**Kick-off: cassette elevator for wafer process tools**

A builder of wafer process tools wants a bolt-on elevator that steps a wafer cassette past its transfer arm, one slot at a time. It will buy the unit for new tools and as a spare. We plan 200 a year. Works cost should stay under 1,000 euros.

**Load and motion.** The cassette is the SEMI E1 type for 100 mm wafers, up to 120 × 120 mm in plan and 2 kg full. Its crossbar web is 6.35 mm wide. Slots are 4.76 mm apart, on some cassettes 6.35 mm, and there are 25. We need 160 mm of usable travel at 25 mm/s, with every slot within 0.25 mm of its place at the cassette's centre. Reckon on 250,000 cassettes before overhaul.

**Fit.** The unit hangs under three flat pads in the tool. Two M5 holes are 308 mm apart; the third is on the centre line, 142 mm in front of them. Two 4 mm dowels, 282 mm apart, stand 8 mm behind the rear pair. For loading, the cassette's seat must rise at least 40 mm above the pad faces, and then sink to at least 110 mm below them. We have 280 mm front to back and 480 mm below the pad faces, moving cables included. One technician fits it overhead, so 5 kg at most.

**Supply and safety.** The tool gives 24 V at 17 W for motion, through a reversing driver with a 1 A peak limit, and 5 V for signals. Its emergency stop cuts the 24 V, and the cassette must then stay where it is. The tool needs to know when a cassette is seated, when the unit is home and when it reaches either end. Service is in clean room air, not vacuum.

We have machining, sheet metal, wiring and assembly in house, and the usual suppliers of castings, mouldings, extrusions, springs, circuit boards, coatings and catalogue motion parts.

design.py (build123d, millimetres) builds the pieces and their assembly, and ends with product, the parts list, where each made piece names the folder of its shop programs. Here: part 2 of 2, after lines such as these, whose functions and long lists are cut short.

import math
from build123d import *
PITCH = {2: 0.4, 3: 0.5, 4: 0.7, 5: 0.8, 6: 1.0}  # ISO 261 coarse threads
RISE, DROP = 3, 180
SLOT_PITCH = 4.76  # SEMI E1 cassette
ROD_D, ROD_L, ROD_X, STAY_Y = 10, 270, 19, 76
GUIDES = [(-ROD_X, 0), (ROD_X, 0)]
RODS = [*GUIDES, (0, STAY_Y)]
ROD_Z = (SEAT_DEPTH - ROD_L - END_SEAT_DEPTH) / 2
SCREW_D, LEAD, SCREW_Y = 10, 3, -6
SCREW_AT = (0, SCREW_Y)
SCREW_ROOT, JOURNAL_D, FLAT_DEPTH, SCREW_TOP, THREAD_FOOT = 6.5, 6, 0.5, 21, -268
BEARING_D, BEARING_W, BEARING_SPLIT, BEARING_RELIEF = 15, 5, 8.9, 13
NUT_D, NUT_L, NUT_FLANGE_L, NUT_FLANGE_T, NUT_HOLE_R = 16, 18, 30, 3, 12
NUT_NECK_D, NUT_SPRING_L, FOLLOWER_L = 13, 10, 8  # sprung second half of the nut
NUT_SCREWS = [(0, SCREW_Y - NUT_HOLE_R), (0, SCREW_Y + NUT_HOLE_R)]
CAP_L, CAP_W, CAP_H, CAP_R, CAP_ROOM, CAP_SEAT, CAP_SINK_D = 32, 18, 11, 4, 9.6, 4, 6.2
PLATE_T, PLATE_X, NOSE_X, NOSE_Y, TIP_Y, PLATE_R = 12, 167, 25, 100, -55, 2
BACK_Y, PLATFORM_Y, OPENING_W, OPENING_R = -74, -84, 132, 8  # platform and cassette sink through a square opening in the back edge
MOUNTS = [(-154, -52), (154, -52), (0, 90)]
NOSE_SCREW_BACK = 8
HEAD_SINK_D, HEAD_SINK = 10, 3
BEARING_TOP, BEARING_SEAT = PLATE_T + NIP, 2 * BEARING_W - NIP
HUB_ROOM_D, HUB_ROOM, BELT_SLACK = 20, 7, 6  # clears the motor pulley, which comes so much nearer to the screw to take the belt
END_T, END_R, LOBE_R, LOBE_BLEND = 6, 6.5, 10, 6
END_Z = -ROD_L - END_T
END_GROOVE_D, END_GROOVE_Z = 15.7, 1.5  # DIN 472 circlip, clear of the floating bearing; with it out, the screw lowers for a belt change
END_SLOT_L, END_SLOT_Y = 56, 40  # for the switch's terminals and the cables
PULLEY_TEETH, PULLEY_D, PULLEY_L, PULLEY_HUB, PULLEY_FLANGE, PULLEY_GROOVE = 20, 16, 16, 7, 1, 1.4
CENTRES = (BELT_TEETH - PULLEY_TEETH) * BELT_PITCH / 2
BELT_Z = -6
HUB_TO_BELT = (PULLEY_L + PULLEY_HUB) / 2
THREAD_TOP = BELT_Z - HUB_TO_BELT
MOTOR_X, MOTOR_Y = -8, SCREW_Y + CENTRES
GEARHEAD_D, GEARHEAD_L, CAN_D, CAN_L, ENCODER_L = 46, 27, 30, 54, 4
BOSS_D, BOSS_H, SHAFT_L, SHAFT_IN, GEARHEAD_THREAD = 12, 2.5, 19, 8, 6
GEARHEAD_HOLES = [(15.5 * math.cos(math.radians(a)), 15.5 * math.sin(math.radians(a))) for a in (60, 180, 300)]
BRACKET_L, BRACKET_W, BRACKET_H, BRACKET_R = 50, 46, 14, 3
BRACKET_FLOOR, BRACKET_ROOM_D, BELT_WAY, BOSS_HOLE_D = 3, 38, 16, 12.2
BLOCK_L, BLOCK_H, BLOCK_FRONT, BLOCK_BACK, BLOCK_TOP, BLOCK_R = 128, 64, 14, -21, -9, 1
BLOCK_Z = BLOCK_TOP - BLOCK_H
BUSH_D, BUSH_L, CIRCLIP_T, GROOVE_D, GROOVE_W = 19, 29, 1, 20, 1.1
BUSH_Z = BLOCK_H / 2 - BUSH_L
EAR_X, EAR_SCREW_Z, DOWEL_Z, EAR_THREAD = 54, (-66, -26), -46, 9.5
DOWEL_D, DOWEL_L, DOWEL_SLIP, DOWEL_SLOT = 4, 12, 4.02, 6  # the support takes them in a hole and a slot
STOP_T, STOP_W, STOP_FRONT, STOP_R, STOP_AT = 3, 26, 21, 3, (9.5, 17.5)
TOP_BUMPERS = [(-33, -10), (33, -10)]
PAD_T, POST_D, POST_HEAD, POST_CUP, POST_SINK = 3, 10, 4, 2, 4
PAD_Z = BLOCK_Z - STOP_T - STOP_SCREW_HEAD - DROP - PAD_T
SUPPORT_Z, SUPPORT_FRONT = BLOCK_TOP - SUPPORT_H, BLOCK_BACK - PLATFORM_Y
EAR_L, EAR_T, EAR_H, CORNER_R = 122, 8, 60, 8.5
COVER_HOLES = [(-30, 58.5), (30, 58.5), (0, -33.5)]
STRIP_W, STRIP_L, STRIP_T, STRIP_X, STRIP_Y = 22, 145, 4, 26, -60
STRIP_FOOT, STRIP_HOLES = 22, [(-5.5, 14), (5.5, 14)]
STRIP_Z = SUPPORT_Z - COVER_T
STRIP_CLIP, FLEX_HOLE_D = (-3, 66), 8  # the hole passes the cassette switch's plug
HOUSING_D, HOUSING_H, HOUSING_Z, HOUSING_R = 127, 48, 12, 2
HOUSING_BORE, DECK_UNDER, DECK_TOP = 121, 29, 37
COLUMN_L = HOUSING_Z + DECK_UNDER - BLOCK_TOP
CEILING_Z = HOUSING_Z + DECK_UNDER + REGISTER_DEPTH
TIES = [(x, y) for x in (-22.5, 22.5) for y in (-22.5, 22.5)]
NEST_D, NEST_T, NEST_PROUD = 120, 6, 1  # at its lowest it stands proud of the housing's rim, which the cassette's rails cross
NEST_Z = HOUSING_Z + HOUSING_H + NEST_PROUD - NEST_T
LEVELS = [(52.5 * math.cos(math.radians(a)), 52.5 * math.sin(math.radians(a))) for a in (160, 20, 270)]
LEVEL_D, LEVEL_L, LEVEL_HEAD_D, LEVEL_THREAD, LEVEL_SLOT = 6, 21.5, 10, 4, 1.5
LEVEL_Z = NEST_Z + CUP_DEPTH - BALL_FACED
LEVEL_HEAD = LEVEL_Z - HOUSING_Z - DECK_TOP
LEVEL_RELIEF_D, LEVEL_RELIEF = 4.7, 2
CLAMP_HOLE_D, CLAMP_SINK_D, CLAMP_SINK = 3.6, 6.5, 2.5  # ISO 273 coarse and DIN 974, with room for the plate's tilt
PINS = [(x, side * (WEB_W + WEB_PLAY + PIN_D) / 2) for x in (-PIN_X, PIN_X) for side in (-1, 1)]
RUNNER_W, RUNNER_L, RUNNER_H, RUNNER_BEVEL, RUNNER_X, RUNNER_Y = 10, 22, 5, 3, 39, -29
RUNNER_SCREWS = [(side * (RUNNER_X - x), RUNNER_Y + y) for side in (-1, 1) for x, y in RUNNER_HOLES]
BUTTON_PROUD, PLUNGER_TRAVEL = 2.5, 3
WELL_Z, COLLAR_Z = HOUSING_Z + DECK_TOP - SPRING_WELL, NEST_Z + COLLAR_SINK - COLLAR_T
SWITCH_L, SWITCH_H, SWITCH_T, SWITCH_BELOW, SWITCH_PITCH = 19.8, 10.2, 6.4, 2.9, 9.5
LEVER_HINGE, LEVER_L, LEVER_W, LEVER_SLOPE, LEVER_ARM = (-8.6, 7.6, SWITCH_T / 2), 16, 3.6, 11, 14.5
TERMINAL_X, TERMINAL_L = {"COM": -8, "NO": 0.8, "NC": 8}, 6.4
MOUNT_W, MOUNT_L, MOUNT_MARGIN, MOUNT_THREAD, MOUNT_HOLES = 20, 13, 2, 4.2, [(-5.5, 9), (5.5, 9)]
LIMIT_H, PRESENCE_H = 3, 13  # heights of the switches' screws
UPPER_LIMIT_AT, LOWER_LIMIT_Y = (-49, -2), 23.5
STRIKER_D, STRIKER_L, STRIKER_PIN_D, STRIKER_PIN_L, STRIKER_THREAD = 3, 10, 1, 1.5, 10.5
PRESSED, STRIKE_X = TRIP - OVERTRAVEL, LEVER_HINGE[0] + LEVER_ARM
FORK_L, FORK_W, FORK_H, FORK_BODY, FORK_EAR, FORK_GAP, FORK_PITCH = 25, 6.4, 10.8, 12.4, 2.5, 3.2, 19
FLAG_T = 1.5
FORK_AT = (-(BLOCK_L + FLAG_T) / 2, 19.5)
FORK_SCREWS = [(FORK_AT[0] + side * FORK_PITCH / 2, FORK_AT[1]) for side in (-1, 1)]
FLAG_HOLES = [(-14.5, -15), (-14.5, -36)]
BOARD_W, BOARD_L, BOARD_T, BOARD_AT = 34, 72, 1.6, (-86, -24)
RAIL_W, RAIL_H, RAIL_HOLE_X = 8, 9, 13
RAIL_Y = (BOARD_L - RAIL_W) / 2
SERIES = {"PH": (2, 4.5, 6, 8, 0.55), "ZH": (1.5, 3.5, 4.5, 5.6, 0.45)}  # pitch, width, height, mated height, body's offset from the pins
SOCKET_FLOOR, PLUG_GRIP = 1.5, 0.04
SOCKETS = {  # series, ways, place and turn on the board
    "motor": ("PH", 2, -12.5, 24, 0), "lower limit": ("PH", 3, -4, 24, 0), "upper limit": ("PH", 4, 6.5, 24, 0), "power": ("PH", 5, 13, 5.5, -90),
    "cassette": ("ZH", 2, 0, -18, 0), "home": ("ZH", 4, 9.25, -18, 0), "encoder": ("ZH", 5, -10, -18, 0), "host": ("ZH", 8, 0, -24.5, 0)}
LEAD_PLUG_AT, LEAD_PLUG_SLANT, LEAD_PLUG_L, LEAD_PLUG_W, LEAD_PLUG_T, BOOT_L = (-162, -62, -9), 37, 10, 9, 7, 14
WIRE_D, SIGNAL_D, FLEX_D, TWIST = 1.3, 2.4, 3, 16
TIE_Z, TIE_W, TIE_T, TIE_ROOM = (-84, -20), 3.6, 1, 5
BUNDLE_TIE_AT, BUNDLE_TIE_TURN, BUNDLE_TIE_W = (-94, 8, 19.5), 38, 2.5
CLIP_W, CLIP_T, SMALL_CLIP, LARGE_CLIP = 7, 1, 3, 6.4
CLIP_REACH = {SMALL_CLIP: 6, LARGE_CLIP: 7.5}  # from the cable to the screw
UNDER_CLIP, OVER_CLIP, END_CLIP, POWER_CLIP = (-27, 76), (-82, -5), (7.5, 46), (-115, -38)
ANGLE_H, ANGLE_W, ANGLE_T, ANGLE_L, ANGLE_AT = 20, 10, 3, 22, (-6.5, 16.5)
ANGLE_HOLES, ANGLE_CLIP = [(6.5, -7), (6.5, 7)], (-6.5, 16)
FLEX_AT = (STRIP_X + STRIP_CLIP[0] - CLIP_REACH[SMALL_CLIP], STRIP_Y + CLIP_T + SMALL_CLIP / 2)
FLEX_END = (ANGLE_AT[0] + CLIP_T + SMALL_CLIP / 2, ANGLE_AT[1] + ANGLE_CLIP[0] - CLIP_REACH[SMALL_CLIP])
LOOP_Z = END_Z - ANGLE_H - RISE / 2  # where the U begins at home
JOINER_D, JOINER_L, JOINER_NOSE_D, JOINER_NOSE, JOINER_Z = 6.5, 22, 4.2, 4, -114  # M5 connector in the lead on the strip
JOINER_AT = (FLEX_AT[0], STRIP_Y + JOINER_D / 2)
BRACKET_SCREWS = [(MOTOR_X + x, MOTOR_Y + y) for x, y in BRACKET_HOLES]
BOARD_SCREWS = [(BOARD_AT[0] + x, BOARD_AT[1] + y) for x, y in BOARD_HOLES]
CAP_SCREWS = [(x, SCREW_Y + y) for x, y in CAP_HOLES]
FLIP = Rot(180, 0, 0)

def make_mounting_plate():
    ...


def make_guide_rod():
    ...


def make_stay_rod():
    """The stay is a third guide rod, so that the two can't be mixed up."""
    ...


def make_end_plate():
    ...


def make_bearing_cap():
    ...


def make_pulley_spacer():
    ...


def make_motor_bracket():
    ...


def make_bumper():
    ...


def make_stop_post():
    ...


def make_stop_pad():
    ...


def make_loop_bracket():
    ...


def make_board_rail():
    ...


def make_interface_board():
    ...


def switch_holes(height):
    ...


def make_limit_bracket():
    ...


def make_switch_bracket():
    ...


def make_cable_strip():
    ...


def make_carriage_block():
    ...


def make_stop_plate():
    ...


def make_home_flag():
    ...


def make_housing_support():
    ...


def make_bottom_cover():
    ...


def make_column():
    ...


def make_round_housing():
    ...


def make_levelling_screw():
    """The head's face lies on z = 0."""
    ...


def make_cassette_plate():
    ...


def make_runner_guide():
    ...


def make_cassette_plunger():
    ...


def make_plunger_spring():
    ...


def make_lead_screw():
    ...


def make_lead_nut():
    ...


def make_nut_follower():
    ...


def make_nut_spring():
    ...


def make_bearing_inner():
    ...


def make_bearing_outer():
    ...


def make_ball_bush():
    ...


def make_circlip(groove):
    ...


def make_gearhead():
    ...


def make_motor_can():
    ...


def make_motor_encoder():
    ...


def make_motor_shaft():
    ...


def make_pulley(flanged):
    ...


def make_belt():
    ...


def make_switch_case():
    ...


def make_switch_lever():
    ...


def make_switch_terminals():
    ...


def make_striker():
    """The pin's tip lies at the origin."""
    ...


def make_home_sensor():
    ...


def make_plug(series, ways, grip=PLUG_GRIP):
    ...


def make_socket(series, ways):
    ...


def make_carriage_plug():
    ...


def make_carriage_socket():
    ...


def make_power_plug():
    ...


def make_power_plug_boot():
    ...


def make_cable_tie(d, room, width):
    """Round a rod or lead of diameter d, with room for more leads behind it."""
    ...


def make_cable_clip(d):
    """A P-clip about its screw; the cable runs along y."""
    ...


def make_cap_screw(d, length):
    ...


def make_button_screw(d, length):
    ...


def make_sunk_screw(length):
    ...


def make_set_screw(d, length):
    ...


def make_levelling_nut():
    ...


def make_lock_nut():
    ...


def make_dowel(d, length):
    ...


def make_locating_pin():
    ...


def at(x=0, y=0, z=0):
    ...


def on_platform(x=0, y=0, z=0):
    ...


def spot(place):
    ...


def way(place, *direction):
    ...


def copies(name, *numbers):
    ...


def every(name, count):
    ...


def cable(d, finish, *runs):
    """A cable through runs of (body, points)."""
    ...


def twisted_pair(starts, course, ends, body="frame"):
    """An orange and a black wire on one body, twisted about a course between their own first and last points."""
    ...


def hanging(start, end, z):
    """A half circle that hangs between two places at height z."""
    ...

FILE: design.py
def landing(place, radius, bearing):
    """A quarter circle that comes in level from a bearing and ends on a place, against its z."""
    turns = [math.radians(a) for a in (90, 60, 30, 10, 0)]
    return [(place * Rot(0, 0, bearing) * Pos(radius * (1 - math.cos(a)), 0, radius * math.sin(a))).position for a in turns]


def stub(place, length=3):
    """Two points that leave a place along its z."""
    return [place.position, (place * Pos(0, 0, length)).position]


if __name__ == "__main__":
    upper_limit = Pos(UPPER_LIMIT_AT[0], UPPER_LIMIT_AT[1] + SWITCH_T / 2) * Rot(0, 180, 0)
    lower_limit = Pos(-SWITCH_T / 2, LOWER_LIMIT_Y, -ROD_L) * Rot(0, 0, 90)
    presence = Pos(STRIKE_X, PLATFORM_Y + SWITCH_T / 2, CEILING_Z) * Rot(0, 180, 0)
    lever_out = Pos(0, -SWITCH_T, LIMIT_H) * Rot(0, 0, 180) * Rot(90, 0, 0)
    switches = [upper_limit * lever_out, lower_limit * lever_out, presence * Pos(0, -SWITCH_T, PRESENCE_H) * Rot(-90, 0, 0)]
    pressed = Pos(STRIKE_X, PRESSED, SWITCH_T / 2) * Rot(90, 0, 0)
    strikers = [at(z=z) * place * pressed for place, z in zip(switches, (-RISE, DROP, PLUNGER_TRAVEL))]
    board = Pos(*BOARD_AT, -RAIL_H) * Rot(0, 180, 0)
    sockets = {name: board * Pos(x, y, BOARD_T) * Rot(0, 0, turn) * Pos(0, -SERIES[series][-1]) for name, (series, _, x, y, turn) in SOCKETS.items()}
    socket = lambda name: at() * sockets[name] * make_socket(*SOCKETS[name][:2])
    plug = lambda name: at() * sockets[name] * Pos(0, 0, SOCKET_FLOOR) * make_plug(*SOCKETS[name][:2])
    motor = at(MOTOR_X, MOTOR_Y, -BRACKET_H)
    half_tooth = Rot(0, 0, 180 / PULLEY_TEETH)
    pulleys = [at(*SCREW_AT, THREAD_TOP), at(0, MOTOR_Y, BELT_Z + HUB_TO_BELT) * half_tooth * FLIP]
    grubs = [Rot(0, 0, turn) * Pos(JOURNAL_D / 2 - flat + 5, 0, PULLEY_HUB / 2) * Rot(0, 90, 0) for turn, flat in ((0, FLAT_DEPTH), (90, 0))]
    bearings = [at(*SCREW_AT, z) for z in (BEARING_TOP - 2 * BEARING_W, BEARING_TOP - BEARING_W, THREAD_FOOT - BEARING_W)]
    nut = at(*SCREW_AT, BLOCK_Z - STOP_T)
    strip = at(STRIP_X, STRIP_Y, STRIP_Z) * FLIP
    flag = at(-BLOCK_L / 2 - FLAG_T) * Plane.YZ.location
    angle = at(*ANGLE_AT, END_Z) * Rot(0, 180, 0)
    small_clips = [strip * Plane.XZ.location * Pos(*STRIP_CLIP) * Rot(0, 0, 180), at(*END_CLIP, END_Z) * Rot(0, 180, 0), at(*POWER_CLIP) * FLIP,
                   angle * Plane.YZ.location * Pos(*ANGLE_CLIP) * Rot(0, 180, 0)]
    large_clips = [at(*UNDER_CLIP) * Rot(0, 0, -90) * FLIP, at(*OVER_CLIP, PLATE_T) * Rot(0, 0, 90)]

    guide_rod, bumper, rail, limit_bracket, runner_guide = make_guide_rod(), make_bumper(), make_board_rail(), make_limit_bracket(), make_runner_guide()
    inner, outer, bush, circlip, striker = make_bearing_inner(), make_bearing_outer(), make_ball_bush(), make_circlip(GROOVE_D), make_striker()
    case, lever, terminals, tie = make_switch_case(), make_switch_lever(), make_switch_terminals(), make_cable_tie(ROD_D, TIE_ROOM, TIE_W)
    clip = {d: make_cable_clip(d) for d in CLIP_REACH}
    cap = {size: make_cap_screw(*size) for size in ((2, 10), (3, 10), (3, 12), (3, 16), (3, 20), (4, 70), (5, 16), (5, 35))}
    button = {size: make_button_screw(*size) for size in ((3, 6), (3, 8), (5, 12))}
    sunk = {length: make_sunk_screw(length) for length in (10, 12, 20)}
    grub, leveller, thin_nut = make_set_screw(3, 5), make_levelling_screw(), make_levelling_nut()
    dowel, pin = make_dowel(DOWEL_D, DOWEL_L), make_locating_pin()

    assembly = Compound(children=[
        at() * make_mounting_plate(),  # Mounting plate-1
        *[at(x, y, z) * FLIP * cap[5, 35] for (x, y), z in zip(MOUNTS, (0, 0, -NOSE_SCREW_BACK))],  # Mounting screw
        *[at(x, y, ROD_Z) * guide_rod for x, y in GUIDES],  # Guide rod
        at(0, STAY_Y, ROD_Z) * make_stay_rod(),  # Stay rod-1
        *[at(x, y, PLATE_T - HEAD_SINK) * button[5, 12] for x, y in RODS],  # Rod screw
        at(z=END_Z) * make_end_plate(),  # End plate-1
        *[at(x, y, END_Z) * FLIP * button[5, 12] for x, y in RODS],  # End plate screw
        *[at(x, y, BLOCK_TOP + RISE) * bumper for x, y in TOP_BUMPERS],  # Bumper
        at(*STOP_AT, -ROD_L - POST_SINK) * make_stop_post(),  # Stop post-1
        at(*STOP_AT, PAD_Z) * make_stop_pad(),  # Stop pad-1
        angle * make_loop_bracket(),  # Loop bracket-1
        *[angle * Pos(x, y, ANGLE_T) * button[3, 8] for x, y in ANGLE_HOLES],  # Loop bracket screw

        at(*SCREW_AT) * make_lead_screw(),  # Lead screw-1
        *[place * inner for place in bearings],  # Bearing inner ring
        *[place * outer for place in bearings],  # Bearing outer ring
        at(*SCREW_AT, END_Z + END_GROOVE_Z) * make_circlip(END_GROOVE_D),  # Bearing circlip-1
        at(*SCREW_AT, THREAD_TOP + PULLEY_L) * make_pulley_spacer(),  # Pulley spacer-1
        at(*SCREW_AT, BEARING_TOP) * make_lock_nut(),  # Lock nut-1
        at(*SCREW_AT, BEARING_TOP) * make_bearing_cap(),  # Bearing cap-1
        *[at(x, y, BEARING_TOP + CAP_SEAT) * cap[3, 10] for x, y in CAP_SCREWS],  # Bearing cap screw
        pulleys[0] * make_pulley(False),  # Screw pulley-1
        pulleys[1] * make_pulley(True),  # Motor pulley-1
        *[place * seat * grub for place in pulleys for seat in grubs],  # Pulley set screw
        at(0, SCREW_Y + CENTRES / 2, BELT_Z) * make_belt(),  # Timing belt-1
        motor * make_motor_bracket(),  # Motor bracket-1
        *[at(x, y, -BRACKET_H) * FLIP * cap[3, 20] for x, y in BRACKET_SCREWS],  # Motor bracket screw
        motor * make_gearhead(),  # Gearhead-1
        motor * Pos(0, 0, -GEARHEAD_L) * make_motor_can(),  # Motor-1
        motor * Pos(0, 0, -GEARHEAD_L - CAN_L) * make_motor_encoder(),  # Motor encoder-1
        motor * Pos(-MOTOR_X, 0) * half_tooth * make_motor_shaft(),  # Motor shaft-1
        *[motor * Pos(x, y, BRACKET_FLOOR) * button[3, 8] for x, y in GEARHEAD_HOLES],  # Gearhead screw

        at(z=BLOCK_Z) * make_carriage_block(),  # Carriage block-1
        *[at(x, y, BLOCK_Z + BUSH_Z + z) * bush for z in (0, BUSH_L) for x, y in GUIDES],  # Linear ball bush
        *[at(x, y, BLOCK_Z + BUSH_Z + z) * circlip for z in (-CIRCLIP_T, 2 * BUSH_L) for x, y in GUIDES],  # Circlip
        at(z=BLOCK_Z - STOP_T) * make_stop_plate(),  # Stop plate-1
        at(*STOP_AT, BLOCK_Z - STOP_T) * FLIP * cap[3, 10],  # Stop screw-1
        nut * make_lead_nut(),  # Lead nut-1
        nut * Pos(0, 0, NUT_L) * make_nut_spring(),  # Lead nut spring-1
        nut * Pos(0, 0, NUT_L + NUT_SPRING_L) * make_nut_follower(),  # Lead nut follower-1
        *[at(x, y, BLOCK_Z - STOP_T - NUT_FLANGE_T) * FLIP * cap[3, 12] for x, y in NUT_SCREWS],  # Nut flange screw
        flag * make_home_flag(),  # Home flag-1
        *[flag * Pos(x, y) * FLIP * button[3, 8] for x, y in FLAG_HOLES],  # Flag screw
        on_platform(z=SUPPORT_Z) * make_housing_support(),  # Housing support-1
        *[at(x, BLOCK_BACK + DOWEL_L / 2, DOWEL_Z) * Rot(90, 0, 0) * dowel for x in (-EAR_X, EAR_X)],  # Support dowel
        *[at(x, BLOCK_BACK - EAR_T, z) * Rot(90, 0, 0) * cap[5, 16] for x in (-EAR_X, EAR_X) for z in EAR_SCREW_Z],  # Support screw
        on_platform(z=STRIP_Z) * make_bottom_cover(),  # Bottom cover-1
        *[on_platform(x, y, STRIP_Z) * FLIP * sunk[12] for x, y in COVER_HOLES],  # Cover screw
        strip * make_cable_strip(),  # Cable strip-1
        *[strip * Pos(x, y, STRIP_T) * cap[3, 10] for x, y in STRIP_HOLES],  # Strip screw

        on_platform(z=BLOCK_TOP + COLUMN_L / 2) * make_column(),  # Column-1
        on_platform(z=HOUSING_Z) * make_round_housing(),  # Round housing-1
        *[on_platform(x, y, HOUSING_Z + DECK_TOP) * cap[4, 70] for x, y in TIES],  # Column screw
        on_platform(z=NEST_Z) * make_cassette_plate(),  # Cassette plate-1
        *[on_platform(x, y, LEVEL_Z) * leveller for x, y in LEVELS],  # Levelling screw
        *[on_platform(x, y, HOUSING_Z + DECK_UNDER) * FLIP * thin_nut for x, y in LEVELS],  # Levelling nut
        *[on_platform(x, y, NEST_Z + NEST_T - CLAMP_SINK) * button[3, 6] for x, y in LEVELS],  # Clamp screw
        *[on_platform(x, y, NEST_Z + NEST_T) * pin for x, y in PINS],  # Locating pin
        *[on_platform(x, RUNNER_Y, NEST_Z + NEST_T) * Rot(0, 0, turn) * runner_guide for x, turn in ((-RUNNER_X, 0), (RUNNER_X, 180))],  # Runner guide
        *[on_platform(x, y, NEST_Z) * FLIP * cap[3, 10] for x, y in RUNNER_SCREWS],  # Runner guide screw
        on_platform(z=COLLAR_Z) * make_cassette_plunger(),  # Cassette plunger-1
        on_platform(z=WELL_Z) * make_plunger_spring(),  # Plunger spring-1

        *[at() * place * limit_bracket for place in (upper_limit, lower_limit)],  # Limit bracket
        at() * presence * make_switch_bracket(),  # Switch bracket-1
        *[at() * place * Pos(x, y, LIMIT_H + MOUNT_MARGIN) * sunk[10] for place in (upper_limit, lower_limit) for x, y in MOUNT_HOLES],  # Bracket screw
        *[at() * presence * Pos(x, y, PRESENCE_H + MOUNT_MARGIN) * sunk[20] for x, y in MOUNT_HOLES],  # Switch bracket screw
        *[at() * place * case for place in switches[:2]],  # Microswitch
        *[at() * place * lever for place in switches[:2]],  # Microswitch lever
        *[at() * place * terminals for place in switches[:2]],  # Microswitch terminals
        at() * switches[2] * make_switch_case(),  # Cassette microswitch-1
        at() * switches[2] * make_switch_lever(),  # Cassette microswitch lever-1
        at() * switches[2] * make_switch_terminals(),  # Cassette microswitch terminals-1
        *[place * striker for place in strikers],  # Striker
        *[at() * place * Pos(x, y) * FLIP * cap[2, 10] for place in switches for x, y in switch_holes(0)],  # Switch screw
        at(*FORK_AT) * FLIP * make_home_sensor(),  # Home sensor-1
        *[at(x, y, -FORK_EAR) * FLIP * button[3, 8] for x, y in FORK_SCREWS],  # Sensor screw
        *[at(BOARD_AT[0], BOARD_AT[1] + y, -RAIL_H) * rail for y in (-RAIL_Y, RAIL_Y)],  # Board rail
        at() * board * make_interface_board(),  # Interface board-1
        *[at(x, y, -RAIL_H - BOARD_T) * FLIP * cap[3, 16] for x, y in BOARD_SCREWS],  # Board screw
        socket("motor"),  # Two-way socket-1
        socket("lower limit"),  # Three-way socket-1
        socket("upper limit"),  # Four-way socket-1
        socket("power"),  # Five-way socket-1
        socket("cassette"),  # Two-way signal socket-1
        socket("home"),  # Four-way signal socket-1
        socket("encoder"),  # Five-way signal socket-1
        socket("host"),  # Host socket-1
        plug("motor"),  # Two-way plug-1
        plug("lower limit"),  # Three-way plug-1
        plug("upper limit"),  # Four-way plug-1
        plug("power"),  # Five-way plug-1
        plug("cassette"),  # Two-way signal plug-1
        plug("home"),  # Four-way signal plug-1
        plug("encoder"),  # Five-way signal plug-1
        at(*JOINER_AT, JOINER_Z) * make_carriage_plug(),  # Carriage plug-1
        at(*JOINER_AT, JOINER_Z) * FLIP * make_carriage_socket(),  # Carriage socket-1
        at(*LEAD_PLUG_AT) * Rot(0, LEAD_PLUG_SLANT - 90, 0) * make_power_plug(),  # Power plug-1
        at(*LEAD_PLUG_AT) * Rot(0, LEAD_PLUG_SLANT - 90, 0) * make_power_plug_boot(),  # Power plug boot-1
        *[at(0, STAY_Y, z) * tie for z in TIE_Z],  # Cable tie
        at(*BUNDLE_TIE_AT) * Rot(0, 0, BUNDLE_TIE_TURN) * Rot(90, 0, 0) * make_cable_tie(2 * WIRE_D, SIGNAL_D, BUNDLE_TIE_W),  # Small cable tie-1
        *[place * clip[SMALL_CLIP] for place in small_clips],  # Small cable clip
        *[place * clip[LARGE_CLIP] for place in large_clips],  # Large cable clip
        *[place * Pos(0, 0, 2 * CLIP_T) * button[3, 6] for place in (small_clips[0], small_clips[3])],  # Strip clip screw
        *[place * Pos(0, 0, 2 * CLIP_T) * button[3, 8] for place in small_clips[1:3] + large_clips],  # Clip screw
    ])

    UP, DOWN, FRONT, BACK, RIGHT, LEFT = ([1, 0, 0], [-1, 0, 0], [0, 0, 1], [0, 0, -1], [0, 1, 0], [0, -1, 0])
    put = lambda names, side, travel=30: {"put": names, "from": side, "travel": travel}
    made = lambda folder, material="aluminium 6061-T6", finish="black anodised": {"folder": folder, "material": material, "finish": finish}
    bright = lambda size: {"bought": size, "finish": "stainless steel"}
    black = lambda size: {"bought": size, "finish": "blackened steel"}
    unit = lambda name, material, finish, grams, **more: {"bought": name, "material": material, "finish": finish, "grams": grams, **more}
    thread = lambda male, d, start, end: {"male": male, "d": d, "pitch": PITCH[d], "from": start, "to": end}
    fit = lambda *place: {"at": list(place), "size": "H7", "position": 0.03, "ra": 0.8}
    GEAR_MOTOR = "brushed DC gear motor 30 mm, 24 V 12 W, spur gearhead 46 mm 6.3:1, 550 rpm, 0.14 N m, with 100-line encoder"
    SCREW_SET = "lead screw Tr10 x 3, rolled stainless, ends machined, with anti-backlash acetal flange nut"
    SWITCHES = {"Microswitch": "hinge lever microswitch SS-5GL, changeover, 4 A 30 V, 0.49 N, solder tags",
                "Cassette microswitch": "hinge lever microswitch SS-01GL-E, changeover, gold contacts, 0.1 A 30 V, 0.08 N, solder tags"}
    POWER_PLUG = "keyed cable plug with boot, 2 poles, 50 V 5 A"
    JOINER = "keyed M5 cable connector pair, IEC 61076-2-105, 3 poles, 60 V 1 A, moulded on its leads"
    PLUGGED = {"Two-way": "motor", "Three-way": "lower limit", "Four-way": "upper limit", "Five-way": "power",
               "Two-way signal": "cassette", "Four-way signal": "home", "Five-way signal": "encoder"}
    JST = {"PH": ("JST PH header B{}B-PH-K, 2 A", "JST PH plug PHR-{}, 2 A"), "ZH": ("JST ZH header B{}B-ZR, 1 A", "JST ZH plug ZHR-{}, 1 A")}
    jst = lambda name, half, finish: unit(JST[SOCKETS[name][0]][half].format(SOCKETS[name][1]), "pa66", finish, 0.2)
    block_set = ["Carriage block-1", *every("Linear ball bush", 4), *every("Circlip", 4), "Stop plate-1", "Stop screw-1", "Lead nut-1", "Lead nut spring-1",
                 "Lead nut follower-1", *every("Nut flange screw", 2), "Home flag-1", *every("Flag screw", 2), *every("Support dowel", 2), *every("Striker", 2)]
    wound_down = {name: way(at(), 0, 0, RISE - DROP) for name in block_set}

    def switch_steps(n, bracket, name, copy):
        side = way(at() * switches[n - 1], 0, 0, -1)
        return {"group": f"switch {n}", "steps": [{"put": [bracket]},
                                                  put([f"{name}-{copy}", f"{name} lever-{copy}", f"{name} terminals-{copy}"], side),
                                                  put(copies("Switch screw", 2 * n - 1, 2 * n), side)]}

    def grub_steps(n):
        return [put([f"Pulley set screw-{2 * n - 1 + k}"], way(pulleys[n - 1] * seat, 0, 0, 1), 8) for k, seat in enumerate(grubs)]

    tag = lambda n, name, length=3: stub(switches[n - 1] * Pos(TERMINAL_X[name], -SWITCH_BELOW - TERMINAL_L, SWITCH_T / 2) * Rot(90, 0, 0), length)
    into = lambda name: landing(sockets[name] * Pos(0, 0, SERIES["ZH"][3]), 11.5, 90)
    both = lambda name, bearing: [landing(sockets[name] * Pos(side * (SOCKETS[name][1] - 1) * SERIES["PH"][0] / 2, 0, SERIES["PH"][3]), 5.5, bearing) for side in (-1, 1)]
    up_the_stay = lambda x: [(x, 57, -277.6), (x, 64, -270.6), (x, 67.2, -260), *[(x, 68.2, z) for z in (-245, -220, -170, -120, -70, -35, -20)]]
    motor_end = -BRACKET_H - GEARHEAD_L - CAN_L - ENCODER_L
    boot = Pos(*LEAD_PLUG_AT) * Rot(0, LEAD_PLUG_SLANT + 90, 0) * Pos(0, 0, BOOT_L)

    product = {
        "name": "Wafer cassette indexer elevator",
        "yearly": 200,
        "pieces": {
            "Mounting plate": made("mounting_plate"),
            "Guide rod": made("guide_rod", "hardened shaft steel", "chrome"),
            "Stay rod": made("guide_rod", "hardened shaft steel", "chrome"),
            "End plate": made("end_plate"),
            "Bumper": made("bumper", "TPU", "black rubber"),
            "Stop post": made("stop_post"),
            "Stop pad": made("stop_pad", "TPU", "black rubber"),
            "Loop bracket": made("loop_bracket"),
            "Pulley spacer": made("pulley_spacer", "stainless steel 303", "stainless steel"),
            "Bearing cap": made("bearing_cap"),
            "Motor bracket": made("motor_bracket"),
            "Carriage block": made("carriage_block"),
            "Stop plate": made("stop_plate", "stainless steel 304", "stainless steel"),
            "Home flag": made("home_flag", "aluminium 5052-H32"),
            "Housing support": made("housing_support"),
            "Bottom cover": made("bottom_cover", "acetal (POM)", "#e8503c plastic"),
            "Cable strip": made("cable_strip", "aluminium 5052-H32", "dark grey anodised"),
            "Column": made("column"),
            "Round housing": {**made("round_housing"), "threads": [thread(False, LEVEL_D, [x, y, DECK_UNDER], [x, y, DECK_TOP]) for x, y in LEVELS]},
            "Cassette plate": made("cassette_plate"),
            "Levelling screw": {**made("levelling_screw", "stainless steel 303", "stainless steel"),
                                "threads": [thread(True, LEVEL_D, [0, 0, -LEVEL_L], [0, 0, -LEVEL_HEAD - LEVEL_RELIEF])]},
            "Runner guide": made("runner_guide", "stainless steel 303", "stainless steel"),
            "Cassette plunger": made("cassette_plunger", "acetal (POM)", "white plastic"),
            "Plunger spring": made("plunger_spring", "stainless steel 304", "stainless steel"),
            "Limit bracket": made("limit_bracket"),
            "Switch bracket": made("switch_bracket"),
            "Board rail": made("board_rail"),
            "Interface board": made("interface_board", "FR4", "green plastic"),
            # Screw set and gear motor are ordered to these figures, which are estimates
            "Lead screw": unit(SCREW_SET, "stainless steel 304", "steel", 115, threads=[thread(True, JOURNAL_D, [0, 0, BEARING_TOP - 1], [0, 0, SCREW_TOP])]),
            "Lead nut": unit(SCREW_SET, "acetal (POM)", "black plastic", 5),
            "Lead nut follower": unit(SCREW_SET, "acetal (POM)", "black plastic", 2),
            "Lead nut spring": unit(SCREW_SET, "stainless steel 301", "stainless steel", 1),
            "Gearhead": unit(GEAR_MOTOR, "steel", "black paint", 120, threads=[thread(False, 3, [x, y, 0], [x, y, -GEARHEAD_THREAD]) for x, y in GEARHEAD_HOLES]),
            "Motor": unit(GEAR_MOTOR, "steel", "#4a4a22 paint", 165),
            "Motor encoder": unit(GEAR_MOTOR, "pbt", "#a02c1c plastic", 6),
            "Motor shaft": unit(GEAR_MOTOR, "steel", "steel", 6),
            **{name: unit(f"timing pulley GT2, 20 teeth, 6 mm belt, bore 6, {kind}", "aluminium 6061", "aluminium", 6, threads=[
                thread(False, 3, [2.5, 0, PULLEY_HUB / 2], [PULLEY_D / 2, 0, PULLEY_HUB / 2]), thread(False, 3, [0, 2.5, PULLEY_HUB / 2], [0, PULLEY_D / 2, PULLEY_HUB / 2])])
               for name, kind in (("Screw pulley", "no flanges"), ("Motor pulley", "two flanges"))},
            "Timing belt": unit("timing belt GT2, 2 mm pitch, 6 wide, endless, 130 long, 65 teeth", "rubber", "black rubber", 1, flexible=True),
            "Bearing inner ring": {"bought": "BEARING 696"},
            "Bearing outer ring": {"bought": "BEARING 696"},
            "Linear ball bush": unit("linear ball bush 10 x 19 x 29, standard, 372 N", "bearing steel", "ground steel", 30),
            "Circlip": unit("bore circlip DIN 472 19 x 1, groove 20 x 1.1", "spring steel", "blackened spring steel", 0.8, flexible=True),
            "Bearing circlip": unit("bore circlip DIN 472 15 x 1, groove 15.7 x 1.1", "spring steel", "blackened spring steel", 0.5, flexible=True),
            **{name: unit(sold, "pbt", "black plastic", 1.3) for name, sold in SWITCHES.items()},
            **{f"{name} lever": unit(sold, "stainless steel 301", "stainless steel", 0.15) for name, sold in SWITCHES.items()},
            **{f"{name} terminals": unit(sold, "brass", "silver-plated", 0.28) for name, sold in SWITCHES.items()},
            "Striker": unit("threaded spring plunger M3 x 10, pin stroke 1.5, 0.8 to 2.9 N, with locking patch", "steel", "blackened steel", 0.4, threads=[
                thread(True, STRIKER_D, [0, 0, -STRIKER_PIN_L - STRIKER_L], [0, 0, -STRIKER_PIN_L])]),
            "Home sensor": unit("slotted optical sensor, 3.2 mm gap, two ears, wire leads, 5 V 20 mA", "pc", "black plastic", 2),
            **{f"{piece} socket": jst(name, 0, "#e8d8c0 plastic") for piece, name in {**PLUGGED, "Host": "host"}.items()},
            **{f"{piece} plug": jst(name, 1, "#c8604c plastic") for piece, name in PLUGGED.items()},
            **{name: unit(JOINER, "pa66", "black plastic", 1.5) for name in ("Carriage plug", "Carriage socket")},
            "Power plug": unit(POWER_PLUG, "pa66", "black plastic", 1.2),
            "Power plug boot": unit(POWER_PLUG, "pvc", "#8c8458 plastic", 0.8),
            "Cable tie": unit("cable tie 3.6 x 140, nylon, 180 N", "pa66", "black plastic", 0.4, flexible=True),
            "Small cable tie": unit("cable tie 2.5 x 100, nylon, 80 N", "pa66", "black plastic", 0.1, flexible=True),
            "Small cable clip": unit("nylon P-clip 3 mm, 7 wide, M3, black", "pa6", "black plastic", 0.2, flexible=True),
            "Large cable clip": unit("nylon P-clip 6.4 mm, 7 wide, M3, black", "pa6", "black plastic", 0.3, flexible=True),
            "Locating pin": unit("locating pin, taper head 6 x 4, 90 degrees, shank 4 m6 x 5", "stainless steel 304", "stainless steel", 1.1),
            "Mounting screw": {**bright("ISO4762 M5x35"), "hosted": True},
            "Pulley set screw": black("ISO4026 M3x5"),
            "Motor bracket screw": bright("ISO4762 M3x20"),
            "Board screw": bright("ISO4762 M3x16"),
            "Cover screw": bright("ISO10642 M3x12"),
            "Bracket screw": black("ISO10642 M3x10"),
            "Switch bracket screw": bright("ISO10642 M3x20"),
            "Nut flange screw": bright("ISO4762 M3x12"),
            "Strip clip screw": black("ISO7380 M3x6"),
            "Column screw": bright("ISO4762 M4x70"),
            "Clamp screw": bright("ISO7380 M3x6"),
            "Levelling nut": bright("ISO4035 M6"),
            "Switch screw": black("ISO4762 M2x10"),
            "Lock nut": bright("ISO7040 M6"),
            "Support dowel": bright("ISO2338 4x12"),
            "Support screw": bright("ISO4762 M5x16"),
            **{name: black("ISO7380 M5x12") for name in ("Rod screw", "End plate screw")},
            **{name: bright("ISO4762 M3x10") for name in ("Bearing cap screw", "Stop screw", "Strip screw", "Runner guide screw")},
            **{name: black("ISO7380 M3x8") for name in ("Gearhead screw", "Flag screw", "Sensor screw", "Clip screw", "Loop bracket screw")},
        },
        "bodies": {
            "frame": ["Mounting plate-1"],
            "carriage": [*block_set, "Housing support-1", *every("Support screw", 4), "Bottom cover-1", *every("Cover screw", 3),
                         "Cable strip-1", *every("Strip screw", 2), "Small cable clip-1", "Strip clip screw-1", "Carriage plug-1", "Carriage socket-1",
                         "Column-1", "Round housing-1", *every("Column screw", 4), "Cassette plate-1", *every("Levelling screw", 3),
                         *every("Levelling nut", 3), *every("Clamp screw", 3), *every("Locating pin", 4), *every("Runner guide", 2),
                         *every("Runner guide screw", 4), "Plunger spring-1", "Switch bracket-1", *every("Switch bracket screw", 2),
                         "Cassette microswitch-1", "Cassette microswitch terminals-1", *copies("Switch screw", 5, 6)],
            "screw": ["Lead screw-1", *every("Bearing inner ring", 3), "Pulley spacer-1", "Lock nut-1", "Screw pulley-1", *copies("Pulley set screw", 1, 2)],
            "motor shaft": ["Motor shaft-1", "Motor pulley-1", *copies("Pulley set screw", 3, 4)],
            "plunger": ["Cassette plunger-1", "Striker-3"],
            "upper limit lever": ["Microswitch lever-1"],
            "lower limit lever": ["Microswitch lever-2"],
            "cassette switch lever": ["Cassette microswitch lever-1"],
        },
        # Pulley set screws and nut flange screws also get threadlocker
        "joins": [
            ["Bearing inner ring-3", "Lead screw-1", "press"],  # the upper two slide on; the lock nut clamps them and the carriage's weight preloads them
            *[[name, "Mounting plate-1", "glue"] for name in every("Bumper", 2)],
            ["Stop post-1", "End plate-1", "glue"],
            ["Stop pad-1", "Stop post-1", "glue"],
            *[[name, "Carriage block-1", "press"] for name in every("Support dowel", 2)],
            *[[name, "Cassette plate-1", "press"] for name in every("Locating pin", 4)],
            *[[f"{piece} socket-1", "Interface board-1", "solder"] for piece in (*PLUGGED, "Host")],
            # The plugs are held by the headers' friction lock and pull out by hand
            *[[f"{piece} plug-1", f"{piece} socket-1", "press"] for piece in PLUGGED],
            *[[name, "Stay rod-1", "tie"] for name in every("Cable tie", 2)],
        ],
        "joints": [
            {"name": "lift", "type": "slide", "on": "frame", "moves": "carriage", "at": spot(at(z=BLOCK_Z + BLOCK_H / 2)), "axis": UP, "range": [-DROP, RISE]},
            {"name": "screw", "type": "hinge", "on": "frame", "moves": "screw", "at": spot(bearings[1]), "axis": UP},
            {"name": "motor", "type": "hinge", "on": "frame", "moves": "motor shaft", "at": spot(at(0, MOTOR_Y, -BRACKET_H)), "axis": UP},
            {"name": "plunger", "type": "slide", "on": "carriage", "moves": "plunger", "at": spot(on_platform(z=COLLAR_Z)), "axis": DOWN, "range": [0, PLUNGER_TRAVEL]},
            *[{"name": name, "type": "hinge", "on": body, "moves": f"{name} lever", "at": spot(at() * place * Pos(LEVER_HINGE)),
               "axis": way(at() * place, 0, 0, -1), "range": [0, LEVER_SLOPE]}
              for name, body, place in zip(("upper limit", "lower limit", "cassette switch"), ("frame", "frame", "carriage"), switches)],
        ],
        "stops": [
            {"joint": "lift", "at": RISE, "between": ["Carriage block-1", "Bumper-1"]},
            {"joint": "lift", "at": -DROP, "between": ["Stop screw-1", "Stop pad-1"]},
            {"joint": "plunger", "at": 0, "between": ["Cassette plunger-1", "Cassette plate-1"]},
            {"joint": "plunger", "at": PLUNGER_TRAVEL, "between": ["Cassette plunger-1", "Round housing-1"]},
        ],
        "couples": [
            {"follows": "screw", "drive": "lift", "ratio": -360 / LEAD, "between": ["Lead screw-1", "Lead nut-1"], "unit": True},
            {"follows": "motor", "drive": "screw", "between": ["Motor pulley-1", "Screw pulley-1"], "belt": "Timing belt-1", "ratio": 1},
        ],
        "followers": [
            {"joint": "upper limit", "between": ["Microswitch lever-1", "Striker-1"], "toward": -1},
            {"joint": "lower limit", "between": ["Microswitch lever-2", "Striker-2"], "toward": -1},
            {"joint": "cassette switch", "between": ["Cassette microswitch lever-1", "Striker-3"], "toward": -1},
        ],
        "springs": [{"copy": "Plunger spring-1", "from": ["carriage", spot(on_platform(z=WELL_Z))], "to": ["plunger", spot(on_platform(z=COLLAR_Z))]}],
        # 0.14 N m through the belt and a screw of 34 % efficiency gives 95 N; the host's current limit sets the peak. 500 rpm is 25 mm/s.
        # Upright in service, carriage and payload ask 38 N. The dry nut locks itself at its 6.4 degree lead, so there is no brake.
        "drives": [{"joint": "lift", "by": ["Gearhead-1", "Motor shaft-1"], "rated": 95, "peak": 125, "speed": 25}],
        "tools": [{"on": "Cassette plate-1", "at": spot(on_platform(z=NEST_Z + NEST_T)), "payload_kg": 2}],
        # Motor rail: 24 V, 0.7 A (1 A peak) from the host's current-limited H-bridge, which its emergency stop cuts.
        #   Power plug > board, fuse > upper limit (normally closed) > lower limit (normally closed) > motor, each by a pair of wires from the board.
        #   A diode across each limit switch lets the carriage back off it, and a suppressor beside it holds the opening contacts to about 31 V.
        #   The resettable fuse holds 0.5 A for good (full load takes 0.35 A) and 0.7 A through a stroke; it trips in a stall.
        # Logic rail: 5 V, 60 mA from the host, at the host socket, which also takes out encoder A and B, home, cassette, and each limit while it blocks.
        #   Encoder and home sensor have a four-core cable each. The cassette switch's pair drops through the cover to its plug on the strip.
        #   From there a two-core drag-chain cable hangs in a U of radius 32 below the end plate, which rolls 90 down the strip over the stroke,
        #   and rises behind the stay beside the lower limit's pair.
        "cables": [
            *twisted_pair([stub(Pos(MOTOR_X, MOTOR_Y + y, motor_end) * FLIP) for y in (2, 4)],
                          [(-7, 42, -106), (0, 44, -114), (9, 48, -115), (16, 54, -107), (13, 60, -100), (4, 65, -97), (-2.5, 69.5, -92), (-3.4, 70.5, -84),
                           (-3.8, 70.5, -70), (-3.8, 70.5, -35), (-3.4, 70.5, -20), (-6, 70.6, -11), (-13, 70.5, -5), (-22, 70.3, -4.2), (-31, 70.3, -4.2),
                           (-40, 67.5, -6), (-45, 60, -12), (-45, 53, -20), (-52, 46, -26), (-62, 36, -25), (-71, 24, -24), (-73.5, 10, -24)],
                          both("motor", 90)),

            cable(SIGNAL_D, "black plastic", ("frame", [
                *stub(Pos(MOTOR_X - 4, MOTOR_Y - 6, motor_end) * FLIP), (-10.5, 34, -109), (-3, 38.5, -115), (7, 46, -114), (13, 53, -107), (11, 61, -101), (6, 68, -95),
                (3.4, 70.6, -87), (3.4, 70.6, -78), (3.4, 70.6, -28), (3.4, 70.6, -18), (0.5, 69.5, -8), (-9, 68.8, -2.5), (-22, 68.8, -2.3), (-31, 68.8, -2.3),
                (-43, 65.5, -2.5), (-54, 57, -5), (-60, 46, -14), (-66, 35, -21.5), (-75, 20, -27), (-76, 0, -27.7), *into("encoder")])),
            *twisted_pair([[*tag(1, "COM"), (-58.4, -2, 15.8), (-62, -1.5, 17.6)], [*tag(1, "NC"), (-43, -2, 17), (-48, -2, 19.4), (-60, -1.7, 19.2)]],
                          [(-66, -0.5, 18.4), (-72, 1.7, 17.8), (-78, 2.5, 17.5), (-85, 2.5, 17.7), (-90.5, 4.5, 18.8), BUNDLE_TIE_AT, (-99.5, 15.5, 17),
                           (-103, 19, 10), (-104.5, 18.5, 2), (-106, 17, -8), (-104.5, 15, -17), (-100, 11, -23)], both("upper limit", 65)),
            cable(SIGNAL_D, "black plastic", ("frame", [
                *stub(Pos(*FORK_AT), PLATE_T), (-64.7, 18.4, 16), (-65, 15.3, 18.8), (-66.3, 11, 19.7), (-71, 5, 17.3), (-78, 2.5, 14.9), (-85, 2.5, 15),
                Vector(BUNDLE_TIE_AT) - (0, 0, SIGNAL_D), (-97, 16, 16.6), (-99, 22.7, 11), (-100, 23.5, 0), (-100, 22, -14), (-99.5, 14, -25), (-97, 0, -27.7),
                *into("home")])),
            *twisted_pair([[*tag(2, "COM", 0.5), (0.2, 32.8, -279.7), (0.7, 36, -280.7)], [*tag(2, "NC", 0.5), (0.3, 17, -280), (1, 21, -281.5), (2.2, 35, -280.9)]],
                          [(1.5, 39.5, -279.6), (1.5, 44, -278.5), (1.5, 50, -278.5), *up_the_stay(1.5), (-2, 68.8, -12), (-11, 68.8, -7), (-22, 68.8, -6.1),
                           (-31, 68.8, -6.1), (-41, 65, -6.5), (-51, 57, -9), (-56, 47, -16), (-64, 37, -19), (-76, 25, -22), (-81.5, 11, -24)],
                          both("lower limit", 90)),
            *twisted_pair([tag(3, "COM"), tag(3, "NO")],
                          [(6, PLATFORM_Y, 3), (7, -80, -15), (13, -66, -45), *[(*JOINER_AT, z) for z in (-70, -78, -86)]],
                          [stub(Pos(*JOINER_AT, JOINER_Z + JOINER_L) * Pos(side * WIRE_D / 2, 0))[::-1] for side in (-1, 1)], "carriage"),
            cable(FLEX_D, "black plastic",
                  ("carriage", [*stub(Pos(*JOINER_AT, JOINER_Z - JOINER_L) * FLIP), *[(*FLEX_AT, z) for z in (-146, -156, LOOP_Z + 5)], *hanging(FLEX_AT, FLEX_END, LOOP_Z)]),
                  ("frame", [(*FLEX_END, END_Z - ANGLE_H), *landing(Pos(*FLEX_END, -290), 11, 90)[::-1], (-4, 30, -279), (-3.3, 48, -279), *up_the_stay(-1.6),
                             (-4.5, 66.5, -10), (-13, 66, -4.6), (-23, 66.8, -4.2), (-31, 66.8, -4.2), (-43, 62.5, -4), (-56, 52, -6), (-68, 40, -15), (-80, 24, -24.5),
                             (-86, 5, -27.7), *into("cassette")])),
            *twisted_pair([points[::-1] for points in both("power", 75)],
                          [(-109, -22, -22.5), (-112.5, -23, -16), (-111, -26, -7), (-109, -34, -2.6), (-109, -42, -2.6), (-110, -52, -5), (-115, -61, -11),
                           (-124, -65, -16), (-134, -63.5, -19), (-144, -62, -20.5)],
                          [stub(boot * Pos(0, y))[::-1] for y in (-1, 1)]),
        ],
        # The end plate and nut screws are tightened with the carriage wound down
        "order": [
            {"put": ["Mounting plate-1"]},
            put(every("Bumper", 2), DOWN),
            put(["Bearing inner ring-1", "Bearing outer ring-1"], UP),
            put(["Bearing inner ring-2", "Bearing outer ring-2"], UP),
            switch_steps(1, "Limit bracket-1", "Microswitch", 1),
            put(["@switch 1"], DOWN),
            put(["Home sensor-1", "Small cable clip-3", "Large cable clip-1", *every("Board rail", 2)], DOWN),
            {"group": "board", "steps": [{"put": ["Interface board-1"]},
                                         put([f"{piece} socket-1" for piece in (*PLUGGED, "Host")], DOWN)]},
            put(["@board"], DOWN),
            put([*copies("Bracket screw", 1, 2), *every("Sensor screw", 2), *every("Board screw", 4), *copies("Clip screw", 2, 3)], DOWN),
            put([*every("Guide rod", 2), "Stay rod-1"], DOWN),
            put(every("Rod screw", 3), UP),
            {"group": "screw", "steps": [{"put": ["Lead screw-1", "Lead nut-1", "Lead nut spring-1", "Lead nut follower-1"]},
                                         put(["Bearing inner ring-3", "Bearing outer ring-3"], DOWN),  # pressed with the bare screw on the anvil
                                         put(["Screw pulley-1"], UP, 45),
                                         *grub_steps(1),
                                         put(["Pulley spacer-1"], UP)]},
            {"group": "carriage", "steps": [{"put": ["Carriage block-1"]},
                                            put(copies("Circlip", 1, 2), DOWN),
                                            put(copies("Linear ball bush", 1, 2), UP, 70),
                                            put(copies("Linear ball bush", 3, 4), UP, 40),
                                            put([*copies("Circlip", 3, 4), "Striker-1"], UP),
                                            put(every("Support dowel", 2), BACK),
                                            put(["Home flag-1"], LEFT),
                                            put(every("Flag screw", 2), LEFT),
                                            put(["Stop plate-1"], DOWN),
                                            put(["@screw"], DOWN, 110),
                                            put([*every("Nut flange screw", 2), "Stop screw-1", "Striker-2"], DOWN),
                                            put(["Timing belt-1"], UP, 40)]},  # it hangs slack on the screw
            put(["@carriage"], DOWN, 300),
            put(["Lock nut-1"], UP),
            put(["Bearing cap-1", "Large cable clip-2"], UP),
            put([*every("Bearing cap screw", 2), "Clip screw-4"], UP),
            switch_steps(2, "Limit bracket-2", "Microswitch", 2),
            {"group": "end", "steps": [{"put": ["End plate-1"]},
                                       put(["@switch 2"], UP),
                                       put([*copies("Bracket screw", 3, 4), "Stop post-1"], UP),
                                       put(["Stop pad-1"], UP),
                                       put(["Small cable clip-2", "Loop bracket-1"], DOWN),
                                       put(["Clip screw-1", *every("Loop bracket screw", 2)], DOWN),
                                       put(["Small cable clip-4"], RIGHT),
                                       put(["Strip clip screw-2"], RIGHT)]},
            put(["@end"], DOWN),
            put([*every("End plate screw", 3), "Bearing circlip-1"], DOWN),
            {"group": "drive", "steps": [{"put": ["Motor bracket-1"]},
                                         put(["Gearhead-1", "Motor-1", "Motor encoder-1", "Motor shaft-1"], DOWN),
                                         put(every("Gearhead screw", 3), UP),
                                         put(["Motor pulley-1"], UP),
                                         *grub_steps(2)]},
            # The motor pulley goes up through the slack belt in plain view, and is drawn out until the belt is taut
            {"put": ["@drive"], "path": [way(at(), 0, -BELT_SLACK, 0), way(at(), 0, 0, -30), way(at(), 90, 0, 0)], "aside": wound_down},
            {**put(every("Motor bracket screw", 4), DOWN), "aside": wound_down},
            put(["Housing support-1"], BACK, 70),
            put(every("Support screw", 4), BACK),
            put(["Column-1"], UP, 40),
            switch_steps(3, "Switch bracket-1", "Cassette microswitch", 1),
            {"group": "housing", "steps": [{"put": ["Round housing-1"]},
                                           put(["@switch 3"], DOWN, 40),
                                           put(every("Switch bracket screw", 2), DOWN, 50),
                                           put(every("Levelling screw", 3), UP),
                                           put(every("Levelling nut", 3), DOWN, 40)]},
            put(["@housing"], UP, 40),
            put([*every("Column screw", 4), "Plunger spring-1"], UP, 90),
            {"group": "plunger", "steps": [{"put": ["Cassette plunger-1"]}, put(["Striker-3"], DOWN)]},
            put(["@plunger"], UP),
            {"group": "nest", "steps": [{"put": ["Cassette plate-1"]},
                                        put([*every("Locating pin", 4), *every("Runner guide", 2)], UP),
                                        put(every("Runner guide screw", 4), DOWN)]},
            put(["@nest"], UP),
            put(every("Clamp screw", 3), UP),
            {"group": "cover", "steps": [{"put": ["Bottom cover-1"]},
                                         put(["Cable strip-1"], DOWN),
                                         put(every("Strip screw", 2), DOWN),
                                         put(["Small cable clip-1"], FRONT),
                                         put(["Strip clip screw-1"], FRONT)]},
            put(["@cover"], DOWN),
            put(every("Cover screw", 3), DOWN),
            put(["Carriage plug-1", "Carriage socket-1"], RIGHT),
            put([f"{piece} plug-1" for piece in PLUGGED], DOWN),
            {"put": [*every("Cable tie", 2), "Small cable tie-1"], "in_place": "tied"},
            put(every("Mounting screw", 3), DOWN, 45),
            put(["Power plug-1", "Power plug boot-1"], DOWN),
        ],
        "show": [
            {"move": {"plunger": BUTTON_PROUD}, "seconds": 0.3},
            *[{"move": {"lift": -slot * SLOT_PITCH}, "seconds": 0.3} for slot in (1, 2, 3, 4)],
            {"move": {"lift": RISE - DROP}, "seconds": 2.5},
            {"move": {"lift": 0}, "seconds": 2.5},
            {"move": {"plunger": 0}, "seconds": 0.3},
        ],
        "tolerances": {
            "Mounting plate": {"general": "ISO 2768-mK", "datums": [[60, 0, 0], [*GUIDES[0], 2], [*GUIDES[1], 2]],
                               "features": [*[fit(x, y, 2) for x, y in GUIDES], fit(*SCREW_AT, PLATE_T - BEARING_W)]},
            "End plate": {"general": "ISO 2768-mK", "datums": [[ROD_D, END_SLOT_Y - ROD_D, END_T], [*GUIDES[0], END_T - 2], [*GUIDES[1], END_T - 2]],
                          "features": [fit(x, y, END_T - 2) for x, y in (*GUIDES, SCREW_AT)]},
            "Carriage block": {"general": "ISO 2768-mK", "datums": [[0, BLOCK_BACK, BLOCK_H / 2], [*GUIDES[0], BLOCK_H / 2]],
                               "features": [fit(x, y, BLOCK_H / 2) for x, y in GUIDES]},
        },
        "carries": [{"on": ["Cassette plate-1"], "newtons": 20, "way": DOWN}],
        "stands": False,
        "mounted": ["Mounting plate-1", *every("Mounting screw", 3)],
        "part_of": "wafer process tool",
        "spec": {"grams": 3500, "volts": 24, "watts": 17},
    }
